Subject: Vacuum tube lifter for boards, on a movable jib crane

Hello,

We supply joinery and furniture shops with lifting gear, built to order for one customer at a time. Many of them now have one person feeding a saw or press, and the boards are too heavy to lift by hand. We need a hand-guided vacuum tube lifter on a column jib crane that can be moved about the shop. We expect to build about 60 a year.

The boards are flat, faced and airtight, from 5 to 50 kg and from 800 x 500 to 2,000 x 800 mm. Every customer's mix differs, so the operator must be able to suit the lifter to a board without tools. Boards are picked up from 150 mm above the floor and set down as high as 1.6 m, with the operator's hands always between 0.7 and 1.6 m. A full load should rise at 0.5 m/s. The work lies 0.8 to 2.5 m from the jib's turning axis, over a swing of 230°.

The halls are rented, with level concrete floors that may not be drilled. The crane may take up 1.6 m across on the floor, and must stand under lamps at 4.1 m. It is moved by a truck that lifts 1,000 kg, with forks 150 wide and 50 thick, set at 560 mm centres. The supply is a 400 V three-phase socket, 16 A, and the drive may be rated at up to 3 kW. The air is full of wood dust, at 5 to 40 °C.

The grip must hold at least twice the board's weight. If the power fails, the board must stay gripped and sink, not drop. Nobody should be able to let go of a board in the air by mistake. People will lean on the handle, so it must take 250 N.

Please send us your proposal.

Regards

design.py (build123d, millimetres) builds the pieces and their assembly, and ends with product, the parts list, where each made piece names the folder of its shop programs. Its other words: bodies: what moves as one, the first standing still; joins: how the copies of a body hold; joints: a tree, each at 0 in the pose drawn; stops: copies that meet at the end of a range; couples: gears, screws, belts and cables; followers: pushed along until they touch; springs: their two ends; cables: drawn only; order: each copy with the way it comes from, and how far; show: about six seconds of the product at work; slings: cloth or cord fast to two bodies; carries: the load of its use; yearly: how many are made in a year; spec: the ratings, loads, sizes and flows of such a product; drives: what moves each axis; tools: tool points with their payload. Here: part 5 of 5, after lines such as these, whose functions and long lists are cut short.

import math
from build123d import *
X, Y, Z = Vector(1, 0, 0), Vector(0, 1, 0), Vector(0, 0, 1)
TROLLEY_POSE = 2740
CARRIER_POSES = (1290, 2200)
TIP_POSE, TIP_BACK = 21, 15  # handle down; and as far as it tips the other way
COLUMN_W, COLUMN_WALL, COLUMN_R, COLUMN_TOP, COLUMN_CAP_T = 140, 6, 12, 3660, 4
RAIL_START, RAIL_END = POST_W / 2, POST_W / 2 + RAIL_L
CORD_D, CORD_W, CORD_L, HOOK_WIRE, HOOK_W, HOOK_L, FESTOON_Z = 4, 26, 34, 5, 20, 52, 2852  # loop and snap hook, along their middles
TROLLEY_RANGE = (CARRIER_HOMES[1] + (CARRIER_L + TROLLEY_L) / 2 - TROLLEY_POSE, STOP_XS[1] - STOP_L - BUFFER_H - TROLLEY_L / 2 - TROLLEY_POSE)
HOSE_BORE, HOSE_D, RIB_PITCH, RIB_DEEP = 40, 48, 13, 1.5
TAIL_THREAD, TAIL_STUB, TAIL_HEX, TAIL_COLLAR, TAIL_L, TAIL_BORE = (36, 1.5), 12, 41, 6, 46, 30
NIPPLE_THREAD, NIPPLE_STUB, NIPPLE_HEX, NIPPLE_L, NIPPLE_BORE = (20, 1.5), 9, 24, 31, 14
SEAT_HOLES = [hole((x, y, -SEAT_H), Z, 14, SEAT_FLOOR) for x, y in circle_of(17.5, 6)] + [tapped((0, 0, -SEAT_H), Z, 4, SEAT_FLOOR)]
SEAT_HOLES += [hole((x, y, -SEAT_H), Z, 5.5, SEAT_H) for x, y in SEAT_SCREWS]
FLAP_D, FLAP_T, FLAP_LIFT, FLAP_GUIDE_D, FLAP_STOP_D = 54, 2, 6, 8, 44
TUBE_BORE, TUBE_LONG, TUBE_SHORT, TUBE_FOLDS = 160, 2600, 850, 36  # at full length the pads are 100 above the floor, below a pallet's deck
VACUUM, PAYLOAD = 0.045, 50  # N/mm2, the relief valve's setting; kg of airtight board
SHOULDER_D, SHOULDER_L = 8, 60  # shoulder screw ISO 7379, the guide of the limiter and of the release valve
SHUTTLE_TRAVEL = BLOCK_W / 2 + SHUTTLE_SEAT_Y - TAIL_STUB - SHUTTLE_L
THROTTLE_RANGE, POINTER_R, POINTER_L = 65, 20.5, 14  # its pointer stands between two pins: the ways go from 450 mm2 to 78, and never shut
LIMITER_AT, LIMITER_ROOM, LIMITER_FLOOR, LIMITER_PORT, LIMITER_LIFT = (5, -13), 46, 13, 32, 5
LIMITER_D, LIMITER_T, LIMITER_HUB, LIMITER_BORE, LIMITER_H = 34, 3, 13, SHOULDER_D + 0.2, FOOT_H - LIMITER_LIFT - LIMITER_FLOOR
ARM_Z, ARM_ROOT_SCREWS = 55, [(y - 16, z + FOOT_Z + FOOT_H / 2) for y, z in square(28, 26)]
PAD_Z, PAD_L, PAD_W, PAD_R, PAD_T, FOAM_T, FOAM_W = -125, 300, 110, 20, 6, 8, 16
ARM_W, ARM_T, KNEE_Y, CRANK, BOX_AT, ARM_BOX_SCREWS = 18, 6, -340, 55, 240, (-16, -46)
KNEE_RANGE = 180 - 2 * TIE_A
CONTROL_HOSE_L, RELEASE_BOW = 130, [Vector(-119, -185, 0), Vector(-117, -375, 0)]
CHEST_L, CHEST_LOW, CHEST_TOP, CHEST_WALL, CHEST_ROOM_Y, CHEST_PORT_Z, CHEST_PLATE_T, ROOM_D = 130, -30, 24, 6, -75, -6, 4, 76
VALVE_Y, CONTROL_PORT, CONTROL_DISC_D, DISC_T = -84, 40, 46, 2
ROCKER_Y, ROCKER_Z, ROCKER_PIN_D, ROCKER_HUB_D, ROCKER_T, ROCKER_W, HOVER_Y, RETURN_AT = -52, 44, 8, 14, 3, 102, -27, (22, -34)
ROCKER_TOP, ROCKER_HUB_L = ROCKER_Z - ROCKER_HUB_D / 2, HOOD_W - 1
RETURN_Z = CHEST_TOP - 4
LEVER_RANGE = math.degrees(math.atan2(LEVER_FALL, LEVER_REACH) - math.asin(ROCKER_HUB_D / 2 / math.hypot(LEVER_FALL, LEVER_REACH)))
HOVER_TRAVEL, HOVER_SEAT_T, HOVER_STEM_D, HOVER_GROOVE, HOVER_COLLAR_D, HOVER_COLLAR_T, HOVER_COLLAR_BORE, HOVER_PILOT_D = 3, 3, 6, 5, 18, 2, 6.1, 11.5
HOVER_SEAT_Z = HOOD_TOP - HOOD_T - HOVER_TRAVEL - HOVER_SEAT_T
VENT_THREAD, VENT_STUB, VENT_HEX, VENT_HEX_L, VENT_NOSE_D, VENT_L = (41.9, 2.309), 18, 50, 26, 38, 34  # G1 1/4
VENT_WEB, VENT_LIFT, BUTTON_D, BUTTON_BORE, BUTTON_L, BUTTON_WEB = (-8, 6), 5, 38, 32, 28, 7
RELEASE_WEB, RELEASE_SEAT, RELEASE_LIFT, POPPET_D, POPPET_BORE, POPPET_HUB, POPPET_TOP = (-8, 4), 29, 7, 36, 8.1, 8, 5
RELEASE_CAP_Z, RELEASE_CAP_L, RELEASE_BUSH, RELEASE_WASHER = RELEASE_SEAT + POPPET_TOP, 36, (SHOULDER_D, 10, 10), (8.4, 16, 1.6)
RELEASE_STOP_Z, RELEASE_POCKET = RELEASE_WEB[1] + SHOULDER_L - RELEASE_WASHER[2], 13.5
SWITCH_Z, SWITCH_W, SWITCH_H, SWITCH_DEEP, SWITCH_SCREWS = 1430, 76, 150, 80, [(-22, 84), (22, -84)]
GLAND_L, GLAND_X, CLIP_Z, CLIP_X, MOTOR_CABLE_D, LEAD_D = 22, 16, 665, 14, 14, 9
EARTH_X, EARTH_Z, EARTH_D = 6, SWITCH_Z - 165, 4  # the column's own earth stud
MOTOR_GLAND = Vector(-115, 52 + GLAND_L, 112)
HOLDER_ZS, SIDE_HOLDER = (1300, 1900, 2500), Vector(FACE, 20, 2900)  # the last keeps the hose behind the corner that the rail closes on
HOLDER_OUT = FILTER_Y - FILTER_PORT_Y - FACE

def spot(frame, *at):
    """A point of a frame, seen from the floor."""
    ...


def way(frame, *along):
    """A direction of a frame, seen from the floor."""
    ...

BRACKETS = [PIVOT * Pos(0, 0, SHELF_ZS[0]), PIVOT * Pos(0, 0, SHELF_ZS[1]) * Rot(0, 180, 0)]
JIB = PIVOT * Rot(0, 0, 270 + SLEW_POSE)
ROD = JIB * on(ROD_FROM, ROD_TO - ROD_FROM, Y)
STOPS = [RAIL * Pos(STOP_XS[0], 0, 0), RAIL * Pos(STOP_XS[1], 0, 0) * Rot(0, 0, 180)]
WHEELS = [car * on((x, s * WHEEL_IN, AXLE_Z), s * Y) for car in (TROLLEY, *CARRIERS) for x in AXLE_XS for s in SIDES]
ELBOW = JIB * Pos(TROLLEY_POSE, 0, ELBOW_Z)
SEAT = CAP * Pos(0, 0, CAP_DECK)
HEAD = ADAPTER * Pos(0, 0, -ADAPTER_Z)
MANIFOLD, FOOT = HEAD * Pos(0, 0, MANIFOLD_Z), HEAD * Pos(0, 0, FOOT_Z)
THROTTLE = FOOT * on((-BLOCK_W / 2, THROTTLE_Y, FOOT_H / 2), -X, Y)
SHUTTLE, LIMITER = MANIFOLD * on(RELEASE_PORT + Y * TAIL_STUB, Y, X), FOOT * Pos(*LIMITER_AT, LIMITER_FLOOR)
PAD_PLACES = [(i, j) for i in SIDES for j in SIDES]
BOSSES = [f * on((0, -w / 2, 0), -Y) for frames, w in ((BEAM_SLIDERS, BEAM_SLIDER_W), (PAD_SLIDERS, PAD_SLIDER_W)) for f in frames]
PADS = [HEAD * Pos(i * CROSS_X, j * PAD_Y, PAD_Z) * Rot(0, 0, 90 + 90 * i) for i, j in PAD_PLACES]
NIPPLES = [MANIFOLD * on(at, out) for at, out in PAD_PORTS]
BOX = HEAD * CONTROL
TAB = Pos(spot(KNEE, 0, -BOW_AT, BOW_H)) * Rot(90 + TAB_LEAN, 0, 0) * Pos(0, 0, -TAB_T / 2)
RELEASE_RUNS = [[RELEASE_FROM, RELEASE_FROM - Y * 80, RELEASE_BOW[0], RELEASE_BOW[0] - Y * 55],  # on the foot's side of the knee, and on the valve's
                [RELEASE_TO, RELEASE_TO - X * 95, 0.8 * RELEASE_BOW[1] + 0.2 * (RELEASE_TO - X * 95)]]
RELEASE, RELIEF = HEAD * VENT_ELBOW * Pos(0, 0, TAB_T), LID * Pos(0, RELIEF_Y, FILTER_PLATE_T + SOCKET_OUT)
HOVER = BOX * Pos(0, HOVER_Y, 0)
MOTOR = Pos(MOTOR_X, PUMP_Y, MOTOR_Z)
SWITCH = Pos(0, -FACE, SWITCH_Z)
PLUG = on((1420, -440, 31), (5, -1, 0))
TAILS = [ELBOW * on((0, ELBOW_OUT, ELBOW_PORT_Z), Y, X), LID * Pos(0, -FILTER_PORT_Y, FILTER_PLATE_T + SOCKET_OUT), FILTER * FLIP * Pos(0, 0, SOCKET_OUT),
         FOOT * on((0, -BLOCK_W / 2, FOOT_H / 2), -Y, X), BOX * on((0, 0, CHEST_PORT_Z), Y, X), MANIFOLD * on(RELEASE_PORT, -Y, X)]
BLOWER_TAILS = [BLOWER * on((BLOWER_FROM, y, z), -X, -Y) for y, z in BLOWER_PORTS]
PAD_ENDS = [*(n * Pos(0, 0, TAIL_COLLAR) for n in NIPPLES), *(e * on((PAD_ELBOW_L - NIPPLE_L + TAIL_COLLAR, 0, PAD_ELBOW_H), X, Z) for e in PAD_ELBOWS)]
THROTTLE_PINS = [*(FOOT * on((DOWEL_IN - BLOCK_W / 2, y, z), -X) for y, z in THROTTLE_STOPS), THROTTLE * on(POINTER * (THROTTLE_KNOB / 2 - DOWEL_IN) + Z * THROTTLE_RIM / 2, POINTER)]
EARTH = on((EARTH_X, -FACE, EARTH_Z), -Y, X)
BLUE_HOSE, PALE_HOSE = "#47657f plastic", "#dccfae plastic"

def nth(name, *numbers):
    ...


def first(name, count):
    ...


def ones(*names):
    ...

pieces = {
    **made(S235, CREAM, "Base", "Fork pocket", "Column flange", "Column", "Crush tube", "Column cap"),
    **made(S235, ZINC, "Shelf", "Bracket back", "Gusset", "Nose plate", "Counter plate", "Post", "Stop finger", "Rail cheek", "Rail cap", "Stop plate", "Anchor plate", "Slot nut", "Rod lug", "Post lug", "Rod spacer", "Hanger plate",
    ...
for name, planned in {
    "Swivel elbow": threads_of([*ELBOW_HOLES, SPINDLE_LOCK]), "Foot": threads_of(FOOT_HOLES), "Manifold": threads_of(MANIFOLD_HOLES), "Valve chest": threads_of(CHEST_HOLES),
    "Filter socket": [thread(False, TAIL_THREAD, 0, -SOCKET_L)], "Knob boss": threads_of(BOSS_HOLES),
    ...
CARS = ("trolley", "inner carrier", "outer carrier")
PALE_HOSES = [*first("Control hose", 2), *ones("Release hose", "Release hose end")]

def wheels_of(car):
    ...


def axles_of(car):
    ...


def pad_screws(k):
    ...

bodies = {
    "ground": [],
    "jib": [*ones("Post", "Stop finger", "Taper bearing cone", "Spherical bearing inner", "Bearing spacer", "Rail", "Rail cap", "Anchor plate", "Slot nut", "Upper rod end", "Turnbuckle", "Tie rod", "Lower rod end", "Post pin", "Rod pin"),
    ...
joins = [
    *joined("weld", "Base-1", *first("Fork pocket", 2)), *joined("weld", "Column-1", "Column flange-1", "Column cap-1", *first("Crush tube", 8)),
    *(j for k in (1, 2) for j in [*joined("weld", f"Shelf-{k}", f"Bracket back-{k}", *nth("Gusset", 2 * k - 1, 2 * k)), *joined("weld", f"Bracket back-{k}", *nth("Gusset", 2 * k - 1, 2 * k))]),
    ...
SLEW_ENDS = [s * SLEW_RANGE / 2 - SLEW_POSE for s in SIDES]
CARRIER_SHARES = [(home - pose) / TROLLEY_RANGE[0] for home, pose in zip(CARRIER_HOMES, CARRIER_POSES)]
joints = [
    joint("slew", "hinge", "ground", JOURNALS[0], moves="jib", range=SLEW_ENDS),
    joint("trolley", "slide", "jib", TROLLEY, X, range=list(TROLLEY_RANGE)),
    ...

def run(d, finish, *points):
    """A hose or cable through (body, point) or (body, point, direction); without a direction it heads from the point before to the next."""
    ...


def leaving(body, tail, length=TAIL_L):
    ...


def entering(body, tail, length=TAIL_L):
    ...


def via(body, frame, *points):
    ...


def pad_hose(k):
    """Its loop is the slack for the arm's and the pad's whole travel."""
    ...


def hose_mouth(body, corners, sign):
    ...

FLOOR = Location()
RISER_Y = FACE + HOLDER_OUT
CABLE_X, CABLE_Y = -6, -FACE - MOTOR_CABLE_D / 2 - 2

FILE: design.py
# Electrics: one rail, 400 V three-phase with earth, 6.1 A, from a 16 A CEE socket.
#   Plug -> lead 4 x 1.5 mm2 -> motor-protection switch (range 6 to 10 A, set to 6.1; undervoltage release; it is also the stop).
#   Switch -> cable 4 x 2.5 mm2 -> terminal box of the 3 kW motor. The earth core runs on to the terminal box.
#   Switch's earth terminal -> wire 2.5 mm2 -> its own bolt on a bare spot of the column.
#   There are no brakes, encoders, sensors or boards. When the motor stops, the check flap shuts and the pads keep their grip;
#   the load sinks as fast as the hover knob lets it bleed, 0.5 m/s with 50 kg, and hardly at all with the lever pulled up or the knob screwed home.
cables = [
    run(LEAD_D, "black rubber", ("ground", spot(SWITCH, GLAND_X, -SWITCH_DEEP / 2, 45), Z), ("ground", spot(SWITCH, GLAND_X, -SWITCH_DEEP / 2, SWITCH_H / 2 + GLAND_L), Z),
        *via("ground", FLOOR, (48, -104, 1556), (84, -100, 1490), (140, -110, 1250), (265, -140, 950), (460, -190, 580), (700, -250, 260), (960, -325, 70), (1220, -395, 16)), ("ground", spot(PLUG, 0, 0, 0), way(PLUG, Z)), ("ground", spot(PLUG, 0, 0, 30), way(PLUG, Z))),
    run(MOTOR_CABLE_D, "black rubber", ("ground", spot(SWITCH, -GLAND_X, -SWITCH_DEEP / 2, -45), -Z), ("ground", spot(SWITCH, -GLAND_X, -SWITCH_DEEP / 2, -SWITCH_H / 2 - GLAND_L), -Z),
        *via("ground", FLOOR, (-12, -92, 1100)), ("ground", (CABLE_X, CABLE_Y, CLIP_Z + 10), -Z), ("ground", (CABLE_X, CABLE_Y, CLIP_Z - 10), -Z), *via("ground", FLOOR, (-42, -105, 540), (-84, -150, 425)),
        ("ground", spot(MOTOR, MOTOR_GLAND), -Y), ("ground", spot(MOTOR, MOTOR_GLAND - Y * 50), -Y)),
    run(EARTH_D, "#7fa12e plastic", *(("ground", spot(SWITCH, EARTH_X, -SWITCH_DEEP / 2, z), -Z) for z in (-45, -SWITCH_H / 2 - 15)), *(("ground", spot(EARTH, 0, y, 3.2), -Z) for y in (20, 12))),
    run(HOSE_D, BLUE_HOSE, leaving("ground", BLOWER_TAILS[0]),
        *via("ground", FLOOR, (70, -450, 328), (-104, -478, 258), (-380, -400, 152), (-500, -235, 82), (-590, -50, 76), (-500, 170, 112), (-345, 255, 152), (-60, 290, 150), (200, 270, 152), (325, 240, 290),
             (338, 232, 520), (262, 230, 835), (95, 232, 978), (-88, 228, 905), (-162, 215, 670), (-192, 200, 432), (-130, 172, 300), (-25, 153, 370)), entering("ground", TAILS[2])),
    run(HOSE_D, BLUE_HOSE, leaving("ground", TAILS[1]), *(("ground", (0, RISER_Y, z), Z) for z in HOLDER_ZS), *via("ground", FLOOR, (36, 114, 2640), (92, 78, 2770)),
        ("ground", SIDE_HOLDER + X * HOLDER_OUT, Z), *via("ground", FLOOR, (116, 5, 3020), (100, -45, 3125), (72, -135, 3174)), *via("jib", JIB, (-5, 62, 3176), (130, 20, 3182), (270, -62, 3140), (385, -115, 2995), (545, -115, 2730), (735, 0, 2608)),
        *via(CARS[1], JIB, (1010, 140, 2725)), (CARS[1], spot(JIB, CARRIER_POSES[0], 0, FESTOON_Z), way(JIB, 1, -1, 0)), *via(CARS[1], JIB, (1500, -150, 2700), (1740, -10, 2483)),
        *via(CARS[2], JIB, (1975, 150, 2660)), (CARS[2], spot(JIB, CARRIER_POSES[1], 0, FESTOON_Z), way(JIB, 1, -1, 0)), *via(CARS[2], JIB, (2360, -140, 2700)),
        *via("trolley", JIB, (2520, 10, 2470), (2625, 215, 2620), (2712, 235, 2850)), entering("trolley", TAILS[0])),
    run(HOSE_D, PALE_HOSE, leaving("head", TAILS[3], TAIL_COLLAR + CONTROL_HOSE_L), *via("head", HEAD, (0, KNEE_Y + 4, ARM_Z - 6)), entering("handle", TAILS[4], TAIL_COLLAR + CONTROL_HOSE_L)),
    run(HOSE_D, PALE_HOSE, hose_mouth("head", RELEASE_RUNS[0], 1), hose_mouth("handle", RELEASE_RUNS[1], -1)),
    *(pad_hose(k) for k in range(len(PAD_PLACES))),
]


def put(copies, frame=FLOOR, toward=Z, travel=60):
    return {"put": [copies] if isinstance(copies, str) else copies, "from": list(way(frame, toward)), "travel": travel}


def in_place(how, *copies):
    return [{"put": [copy], "in_place": how} for copy in copies]


def group(name, start, *steps):
    return {"group": name, "steps": [{"put": [start] if isinstance(start, str) else start}, *steps]}


def on_both_sides(copies, frame, axis, travel=40):
    """The first half of the copies come from the minus side, the rest from the plus side."""
    half = len(copies) // 2
    return [put(copies[:half], frame, -axis, travel), put(copies[half:], frame, axis, travel)]


def wheel_steps(car):
    """Axles, wheels and their clips of one trolley or carrier."""
    return [put(axles_of(car), JIB, -Y, 50), *(put(f"@wheel {k}", WHEELS[k - 1], Z, 30) for k in wheels_of(car)), *(put(f"Wheel clip-{k}", WHEELS[k - 1], Z, 15) for k in wheels_of(car))]


def hose_steps(hose, tail, clip):
    return [put(hose, tail, Z, 50), put(clip, tail, Z, 40)]


def pad_steps(k):
    pad, boss = PADS[k - 1], BOSSES[k + 1]
    return [group(f"pad back {k}", f"Pad back-{k}", put(f"Pad fork-{k}", pad)),
            group(f"pad {k}", f"Pad plate-{k}", put(f"Pad seal-{k}", pad, -Z), put(f"@pad back {k}", pad), put(pad_screws(k), pad, Z, 20), put(f"Pad elbow-{k}", pad, Z, 20),
                  *hose_steps(f"Pad hose end-{k + 4}", PAD_ENDS[k + 3], f"Pad hose clip-{k + 4}")),
            group(f"pad slider {k}", f"Pad slider-{k}", put(f"Pad stem-{k}", pad, -Z), put(f"Stem bush-{k}", pad, Y), put(f"Knob boss-{k + 2}", boss), put(f"Clamp knob-{k + 2}", boss, Z, 20),
                  put(f"@pad {k}", pad, -Z), put(f"Pad bolt-{k}", pad, -Y), put(f"Pad nut-{k}", pad, Y, 20))]


def arm_steps(k):
    stops = 4 * k
    return group(f"cross arm {k}", f"Cross arm-{k}", put(f"Beam slider-{k}", HEAD, -Z), put(f"Knob boss-{k}", BOSSES[k - 1]), put(f"Clamp knob-{k}", BOSSES[k - 1], Z, 20),
                 put(f"@pad slider {2 * k - 1}", HEAD, -Y, 140), put(f"@pad slider {2 * k}", HEAD, Y, 140), put(nth("Slider stop", *range(stops + 1, stops + 5)), HEAD, Z, 20),
                 *on_both_sides(nth("Arm plug", 2 * k - 1, 2 * k), HEAD, Y))


order = [
    group("base", "Base-1", put(first("Fork pocket", 2))),
    group("column", "Column flange-1", put("Column-1"), put(first("Crush tube", 8), toward=-Y, travel=150), put("Column cap-1")),
    {"put": ["@base"]}, put("@column"), put(first("Column washer", 4)), put(first("Column bolt", 4), travel=90),

    *(group(f"bracket {k}", f"Bracket back-{k}", put(f"Shelf-{k}", b, -Y), put(nth("Gusset", 2 * k - 1, 2 * k), b, -Y)) for k, b in enumerate(BRACKETS, 1)),
    group("post", "Post-1", put("Stop finger-1", toward=-Z), *on_both_sides(first("Journal", 2), JIB, Z), *on_both_sides(first("Rail cheek", 2), JIB, Y), *on_both_sides(first("Post lug", 2), JIB, Y)),
    group("pivot", "@bracket 1", put(first("Slew buffer", 2)), put(first("Slew stop", 2)), put(["Taper bearing cup-1", "Taper bearing cone-1"]), put("@post", travel=80), put("Bearing retainer-1", toward=-Z), put("Journal nut-1", toward=-Z),
          put(["Spherical bearing outer-1", "Spherical bearing inner-1"]), put("Bearing spacer-1"), put("@bracket 2", travel=80), put("Bearing retainer-2"), put("Journal nut-2")),
    put("@pivot", toward=-Y), put(first("Counter plate", 2), toward=Y), put(first("Bracket bolt", 8), toward=-Y, travel=190), put(first("Bracket nut", 8), toward=Y),
    put(first("Grease nipple", 2), toward=-Y), put(first("Nose plate", 2), toward=-Y), put(first("Nose screw", 4), toward=-Y),

    *(group(f"wheel {k}", f"Wheel-{k}", put([f"Wheel bearing outer-{k}", f"Wheel bearing inner-{k}"], wheel, -Z, 15)) for k, wheel in enumerate(WHEELS, 1)),
    group("trolley", "Trolley plate-1", *on_both_sides(first("Guide strip", 2), JIB, Y), put(first("Guide screw", 2), JIB, Y), put(first("Guide nut", 2), JIB, -Y), *wheel_steps(0),
          *on_both_sides(first("Hanger plate", 2), JIB, Y), put(first("Hanger bolt", 2), JIB, Y), put(first("Hanger nut", 2), JIB, -Y)),

    *(group(CARS[k], f"Carrier body-{k}", *wheel_steps(k), put(f"Snap hook-{k}", toward=-Z), *in_place("tied", f"Cord loop-{k}", f"Hose strap-{k}")) for k in (1, 2)),
    *(group(f"stop {k}", f"Stop block-{k}", put(f"Buffer-{k}", s, X, 20)) for k, s in enumerate(STOPS, 1)),
    group("anchor", "Anchor plate-1", put(first("Rod lug", 2))),
    group("rail", "Rail-1", put("@stop 1", JIB, -X, 150), *(put(f"@{car}", JIB, X, RAIL_END + 100 - r) for car, r in zip((*CARS[1:], CARS[0]), (*CARRIER_POSES, TROLLEY_POSE))), put("@stop 2", JIB, X, 80),
          put(first("Stop plate", 2), toward=-Z), put(first("Stop screw", 8), toward=-Z), put("Slot nut-1", JIB, X, 330), put("@anchor"), put(first("Anchor bolt", 2)),
          put("Rail cap-1", JIB, X), put(first("Rail cap screw", 4), JIB, X)),
    group("rod eye", "Upper rod end-1", put("Rod nut-1", ROD)),
    group("rod", "Tie rod-1", put("Rod nut-2", ROD, -Z), put("Turnbuckle-1", ROD, -Z), put("Rod nut-3", ROD), put("Lower rod end-1", ROD), put("@rod eye", ROD, -Z)),
    put("@rail", JIB, X, 140), *on_both_sides(first("Rail screw", 4), JIB, Y), put("@rod", JIB, (1, 0, 0.6), 120), put(first("Rod spacer", 2), JIB, X),
    put(ones("Post pin", "Rod pin"), JIB, Y, 100), put(first("Pin washer", 2), JIB, -Y, 25), put(first("Pin nut", 2), JIB, -Y, 25),

    group("relief poppet", "Vent stem-1", put("Stem nut-4", RELIEF, -Z), put("Valve seal-2", RELIEF, -Z), put("Valve disc-1", RELIEF, -Z), put("Stem nut-3", RELIEF, -Z)),
    group("relief valve", "Vent body-1", put("Vent bush-1", RELIEF), put("@relief poppet", RELIEF, -Z, 90), put("Relief spring-1", RELIEF), put("Vent button-1", RELIEF, Z, 30), put("Stem nut-5", RELIEF, Z, 30)),
    group("release poppet", "Release poppet-1", put("Valve seal-1", RELEASE, -Z, 15)),
    group("release cap", "Release cap-1", put("Release bush-1", RELEASE, -Z, 15)),
    group("release valve", "Release body-1", *(put(piece, RELEASE, Z, 80) for piece in ("Poppet spring-1", "@release poppet", "@release cap", "Release spring-1", "Release washer-1", "Valve guide-2"))),
    group("skids", first("Skid", 2), put("Blower stand-1"), put("Draw lug-1", toward=X), put("Guard floor-1", toward=-X), put("Guard tongue-1"), put(first("Guard brace", 2))),
    group("blower", ["Blower-1", "Impeller-1"], put("Blower pulley-1", toward=-X), put("Blower washer-1", toward=-X), put("Blower shaft bolt-1", toward=-X)),
    group("motor", ["Motor-1", "Motor rotor-1"], put("Motor pulley-1", toward=X, travel=70), put("Motor washer-1", toward=X), put("Motor shaft bolt-1", toward=X)),
    group("silencer", "Silencer shell-1", put("Silencer wool-1", toward=X, travel=320), *on_both_sides(first("Silencer end", 2), FLOOR, X), put("Silencer pipe-1", toward=X, travel=400), put("Silencer stay-1", toward=-Z)),
    group("exhaust", "Exhaust hose-1", put("Hose clip-9", toward=X), put("Hose clip-10", toward=-X)),
    put(first("Pump mount", 4)), put("@skids"), put(first("Skid bolt", 4)), put("@motor", travel=400), put(first("Motor bolt", 4), toward=-Z, travel=56), put(first("Motor nut", 4), travel=15),
    put("@blower", toward=X, travel=80), put("Draw screw-1"),
    *in_place("wound", "Belt-1"),  # an endless belt, slipped over the pulleys while the blower is low in its slots
    put(first("Blower bolt washer", 4), toward=-X, travel=10), put(first("Blower bolt", 4), toward=-X, travel=30),
    put("Belt guard-1", travel=320), *on_both_sides(first("Guard screw", 4), FLOOR, Y, 20), *on_both_sides(first("Brace screw", 2), FLOOR, Y, 20), *hose_steps("Supply hose end-4", BLOWER_TAILS[0], "Hose clip-4"),
    put("@exhaust", toward=-X), put("@silencer", toward=-X, travel=45), put(first("Stay bolt", 2), toward=-Y),
    group("filter can", "Filter can-1", put("Filter floor-1", toward=-Z), put("Filter socket-2", toward=-Z), put("Filter rim-1"), put("Filter strap-1", toward=-Y)),
    group("filter lid", "Filter lid-1", put(["Filter socket-1", "Relief socket-1"]), put("Cartridge plate-1", toward=-Z), put("@relief valve"), put("Hose tail-2"), *hose_steps("Supply hose end-2", TAILS[1], "Hose clip-2")),
    put("@filter can", toward=Y), put(first("Filter bolt", 2), toward=Y, travel=20), put("Hose tail-3", toward=-Z), *hose_steps("Supply hose end-3", TAILS[2], "Hose clip-3"),
    put("Filter cartridge-1", travel=200), put("Filter gasket-1"), put("@filter lid"), put(first("Lid screw", 4)), put(first("Hose holder", 3), toward=Y), put("Hose holder-4", toward=X),
    put(["Switch-1", "Switch knob-1"], toward=-Y), put("Cable clip-1", toward=-Y), put(first("Column screw", 3), toward=-Y), put("Earth lug-1", toward=-Y), put("Earth bolt-1", toward=-Y), put("Plug-1"),

    group("check valve", "Check seat-1", put("Check flap-1"), put("Flap guide-1"), put("Flap screw-1")),
    group("spindle", "Spindle-1", put(["Swivel bearing outer-1", "Swivel bearing inner-1"], travel=50)),
    group("swivel", "Top cap-1", put("Shaft seal-1"), put("@spindle", toward=-Z, travel=80), put("Swivel elbow-1"), put("Spindle lock-1", ELBOW, -X, 15),
          put("@check valve", toward=-Z), put(first("Seat screw", 4), toward=-Z), put("Hose tail-1", TAILS[0]), *hose_steps("Supply hose end-1", TAILS[0], "Hose clip-1")),
    *(step for k in range(1, 5) for step in pad_steps(k)), arm_steps(1), arm_steps(2),
    group("beam", "Beam-1", put("Saddle-1", HEAD)),
    group("rocker", "Rocker-1", put("Rocker hub-1", BOX), put("Lever-1", BOX), put("Lever rung-1", BOX), put("Spring pilot-1", BOX, -Z)),
    group("control disc", "Control disc-1", put("Control seal-1", BOX), put("Valve stem-1", BOX, -Z), put("Stem nut-1", BOX)),
    group("hover screw", "Hover screw-1", put("Hover spring-1", BOX, -Z), put("Hover collar-1", BOX, -Z), put("Hover clip-1", BOX, -X, 15)),
    group("hood", "Valve hood-1", put("Knob boss-7", BOX), put("@hover screw", BOX, -Z), put("Hover knob-1", BOX), put("Knob pin-1", BOX, Y, 20)),
    group("control valve", "Valve chest-1", put("Lever spring-1", BOX), put("@rocker", BOX), put("@control disc", BOX, -Z, 90), put("Stem nut-2", BOX), put("@hood", BOX), *on_both_sides(first("Hood screw", 4), BOX, X),
          put("Rocker pin-1", BOX, X, 130), put(first("Rocker clip", 2), BOX, Z, 15), put("Face seal-3", BOX, -Z), put("Chest plate-1", BOX, -Z), put(first("Chest screw", 4), BOX, -Z)),
    group("level arms", first("Handle arm", 2), put("Hose hoop-1", HEAD)),
    group("handle frame", first("Drop arm", 2), put(["Hose hoop-2", "Release bow-1"], BOX), *on_both_sides(first("Handle side", 2), BOX, X), put("Grip-1", BOX, -Y), put("Valve tab-1", HEAD * TAB, Y)),
    group("handle", "@handle frame", put("@control valve", BOX, Z, 150), put(first("Chest shim", 2), BOX, -Z), *on_both_sides(first("Arm screw", 4), BOX, X), put("Hose tail-5", TAILS[4], Z, 30),
          put("@release valve", RELEASE), put("Vent elbow-1", RELEASE, -Z, 30)),
    group("throttle", "Throttle-1", put("Throttle pin-3", THROTTLE_PINS[2], Z, 10)),
    group("foot", "Foot-1", put(nth("Stack pin", 5, 6), HEAD), put(first("Throttle pin", 2), HEAD, -X), *(put(piece, HEAD, Z, 80) for piece in ones("Limiter", "Limiter spring", "Valve guide"))),
    group("head", "Manifold-1", *on_both_sides(first("Stack pin", 4), HEAD, Z), *(put(f"Pad nipple-{k}", n) for k, n in enumerate(NIPPLES, 1)), put("Shuttle-1", SHUTTLE, -Z), put("Hose tail-6", TAILS[5]),
          put("Face seal-1", HEAD), put("@foot", HEAD), put("Hose tail-4", TAILS[3]),
          put("Throttle seal-1", THROTTLE, Z, 10), put("@throttle", THROTTLE, Z, 120), put("Throttle seal-2", THROTTLE, -Z, 10), put("Throttle washer-1", THROTTLE, -Z), put("Throttle screw-1", THROTTLE, -Z),
          *on_both_sides(first("Arm spacer", 2), HEAD, X), put("@level arms", HEAD), *on_both_sides(first("Root screw", 8), HEAD, X),
          put("@handle", BOX, -Y, 80), *on_both_sides(first("Knee bush", 2), HEAD, X), *on_both_sides(first("Knee bolt", 2), HEAD, X), *on_both_sides(first("Knee nut", 2), HEAD, -X, 20),
          put("Knee tie-1", HEAD), *on_both_sides(first("Tie screw", 2), HEAD, X),
          put("Face seal-2", HEAD), put("Foot adapter-1", HEAD), put(first("Bonded seal", 4), HEAD, Z, 80), put(first("Foot screw", 4), HEAD, Z, 80),
          *in_place("threaded", *PALE_HOSES), *({"put": [f"Hose clip-{k}"], "along": hose} for k, hose in enumerate(PALE_HOSES, 5)),
          *(step for k in range(1, 5) for step in hose_steps(f"Pad hose end-{k}", PAD_ENDS[k - 1], f"Pad hose clip-{k}")),
          put("@beam", HEAD, -Z), put(first("Saddle screw", 4), HEAD, -Z, 30), put("@cross arm 1", HEAD, -X, 450), put("@cross arm 2", HEAD, X, 450),
          put(first("Slider stop", 4), HEAD, Z, 20), *on_both_sides(first("Beam plug", 2), HEAD, X)),
    group("lift tube", ["Top cuff-1", "Lift tube-1", "Foot cuff-1"], put("Tube clamp-2"), put("Tube clamp-1"), put("Tube clamp-4", HEAD, -Z), put("Tube clamp-3", HEAD, -Z)),
    group("lifter", "@swivel", put("@lift tube", toward=-Z, travel=70), put("@head", HEAD, -Z, 70), *in_place("opened", *first("Clamp cover", 2)), *in_place("threaded", "Sleeve-1"), *in_place("tied", "Sleeve strap-1")),
    put("@lifter", toward=-Z), put("Hanger pin-1", JIB, -Y), put(first("Hanger clip", 2), JIB, -X, 15), put("Board-1", HEAD, -Z),
]


def flow(start, end, bore, opened, shut=None):
    return {"of": "air", "bar": 10 * VACUUM, "in": list(start), "out": list(end), "bore": bore, "open": opened, **({"shut": shut} if shut else {})}


def spring(copy, frame, start, end):
    """A coil spring along a frame's z, between two (body, height)."""
    return {"copy": copy, **{word: [body, list(spot(frame, 0, 0, z))] for word, (body, z) in (("from", start), ("to", end))}}


flows = [
    flow(spot(SEAT, SEAT_HOLES[0]["at"] + Z * 2), spot(TAILS[0], 0, 0, TAIL_STUB), 4, {"check flap": FLAP_LIFT}, {"check flap": 0}),
    flow(spot(BOX, 13, VALVE_Y, CHEST_TOP - 3), spot(TAILS[4], 0, 0, TAIL_STUB), 4, {"lever": LEVER_RANGE}, {"lever": 0}),
    flow(spot(NIPPLES[0], 0, 0, NIPPLE_STUB), spot(FOOT, -6, 14, 5), 8, {"shuttle": 0}, {"shuttle": SHUTTLE_TRAVEL}),
]
LIFT_AREA = math.pi * TUBE_BORE**2 / 4
product = {
    "name": "Vacuum tube lifter on a mobile column jib crane",
    "yearly": 60,
    "pieces": pieces,
    "bodies": bodies,
    "joins": joins,
    "joints": joints,
    "stops": [*({"joint": "slew", "at": end, "between": ["Stop finger-1", f"Slew buffer-{k}"]} for k, end in enumerate(SLEW_ENDS, 1)),
              {"joint": "trolley", "at": TROLLEY_RANGE[1], "between": ["Trolley plate-1", "Buffer-2"]},
              *({"joint": "knee", "at": end, "between": ["Drop arm-1", "Knee tie-1"]} for end in (0, KNEE_RANGE)),
              {"joint": "throttle", "at": 0, "between": ["Throttle pin-3", "Throttle pin-2"]}, {"joint": "throttle", "at": THROTTLE_RANGE, "between": ["Throttle pin-3", "Throttle pin-1"]},
              {"joint": "shuttle", "at": SHUTTLE_TRAVEL, "between": ["Shuttle-1", "Manifold-1"]}, {"joint": "limiter", "at": LIMITER_LIFT, "between": ["Limiter-1", "Foot adapter-1"]},
              {"joint": "release", "at": RELEASE_LIFT, "between": ["Release cap-1", "Release washer-1"]},
              {"joint": "lever", "at": LEVER_RANGE, "between": ["Lever-1", "Valve chest-1"]}],
    "followers": [{"joint": "hover collar", "between": ["Hover collar-1", "Rocker-1"], "toward": -1}, {"joint": "release poppet", "between": ["Release poppet-1", "Release cap-1"], "toward": 1}],
    "couples": [{"follows": "impeller", "drive": "motor", "between": ["Blower pulley-1", "Motor pulley-1"], "belt": "Belt-1"},
                *({"follows": CARS[k], "drive": "trolley", "ratio": CARRIER_SHARES[k - 1], "cable": True} for k in (1, 2))],
    "slings": [["Lift tube-1", "swivel", "head"], ["Sleeve-1", "swivel", "head"]],
    "springs": [spring("Hover spring-1", HOVER, ("hover collar", ROCKER_TOP + HOVER_COLLAR_T), ("hover knob", HOVER_SEAT_Z)),
                spring("Lever spring-1", BOX * Pos(*RETURN_AT, 0), ("handle", RETURN_Z), ("lever", ROCKER_TOP - ROCKER_T)),
                spring("Limiter spring-1", LIMITER, ("limiter", LIMITER_H), ("head", SHOULDER_L)),
                spring("Poppet spring-1", RELEASE, ("handle", RELEASE_WEB[1]), ("release poppet", RELEASE_SEAT - POPPET_HUB)),
                spring("Release spring-1", RELEASE, ("release", RELEASE_CAP_Z + RELEASE_BUSH[2]), ("handle", RELEASE_STOP_Z)),
                spring("Relief spring-1", RELIEF, ("ground", VENT_WEB[1]), ("relief", VENT_L + VENT_LIFT))],
    "cables": cables,
    # The tube pulls with its area times the vacuum: 905 N at 45 kPa, and no more, for there the relief valve opens. It lifts at 1 m/s with a light board, and at 0.6 m/s with 50 kg.
    "drives": [{"joint": "lift", "by": ["Top cuff-1", "Lift tube-1"], "rated": round(LIFT_AREA * VACUUM), "peak": round(LIFT_AREA * VACUUM), "speed": 1000},
               {"joint": "motor", "by": ["Motor-1", "Motor rotor-1"], "rated": 9.9, "peak": 25, "speed": 2880 * 6}],
    "tools": [{"on": "Beam-1", "at": list(spot(HEAD, 0, 0, PAD_Z)), "payload_kg": PAYLOAD}],
    "carries": [{"on": first("Pad plate", 4), "newtons": 500}],
    "order": order,
    "show": [{"move": {"tip": -TIP_POSE, "lift": -1000, "knee": 80, "lever": 8, "motor": 720}, "seconds": 2},
             {"move": {"lift": -100, "knee": 0, "lever": 0, "motor": 1440}, "seconds": 1.5},
             {"move": {"slew": 140, "trolley": -700, "swivel": -60, "motor": 2520}, "seconds": 2.5},
             {"move": {"lift": -1000, "knee": 80, "lever": 8, "motor": 3240}, "seconds": 1.5},
             {"move": {"release": RELEASE_LIFT, "shuttle": SHUTTLE_TRAVEL, "motor": 3420}, "seconds": 0.5}],
    "spec": {"grams": 900000, "size": [None, None, COLUMN_TOP], "volts": 400, "watts": 3000, "mates": [["Column flange-1", "holes 250"]], "flows": flows,
             "work": [{"drive": "lift", "by": "fluid", "out": "lift", "travel": TUBE_LONG - TUBE_SHORT, "newtons": PAYLOAD * 9.8, "rated": round(LIFT_AREA * VACUUM)}],
             "loads": [{"on": "Hanger pin-1", "newtons": 800, "way": [0, 0, -1]}, {"on": "Grip-1", "newtons": 250, "way": [0, 0, -1]}, {"joint": "lever", "newtons": 150}, {"in": "Filter can-1", "bar": 10 * VACUUM}]},
}
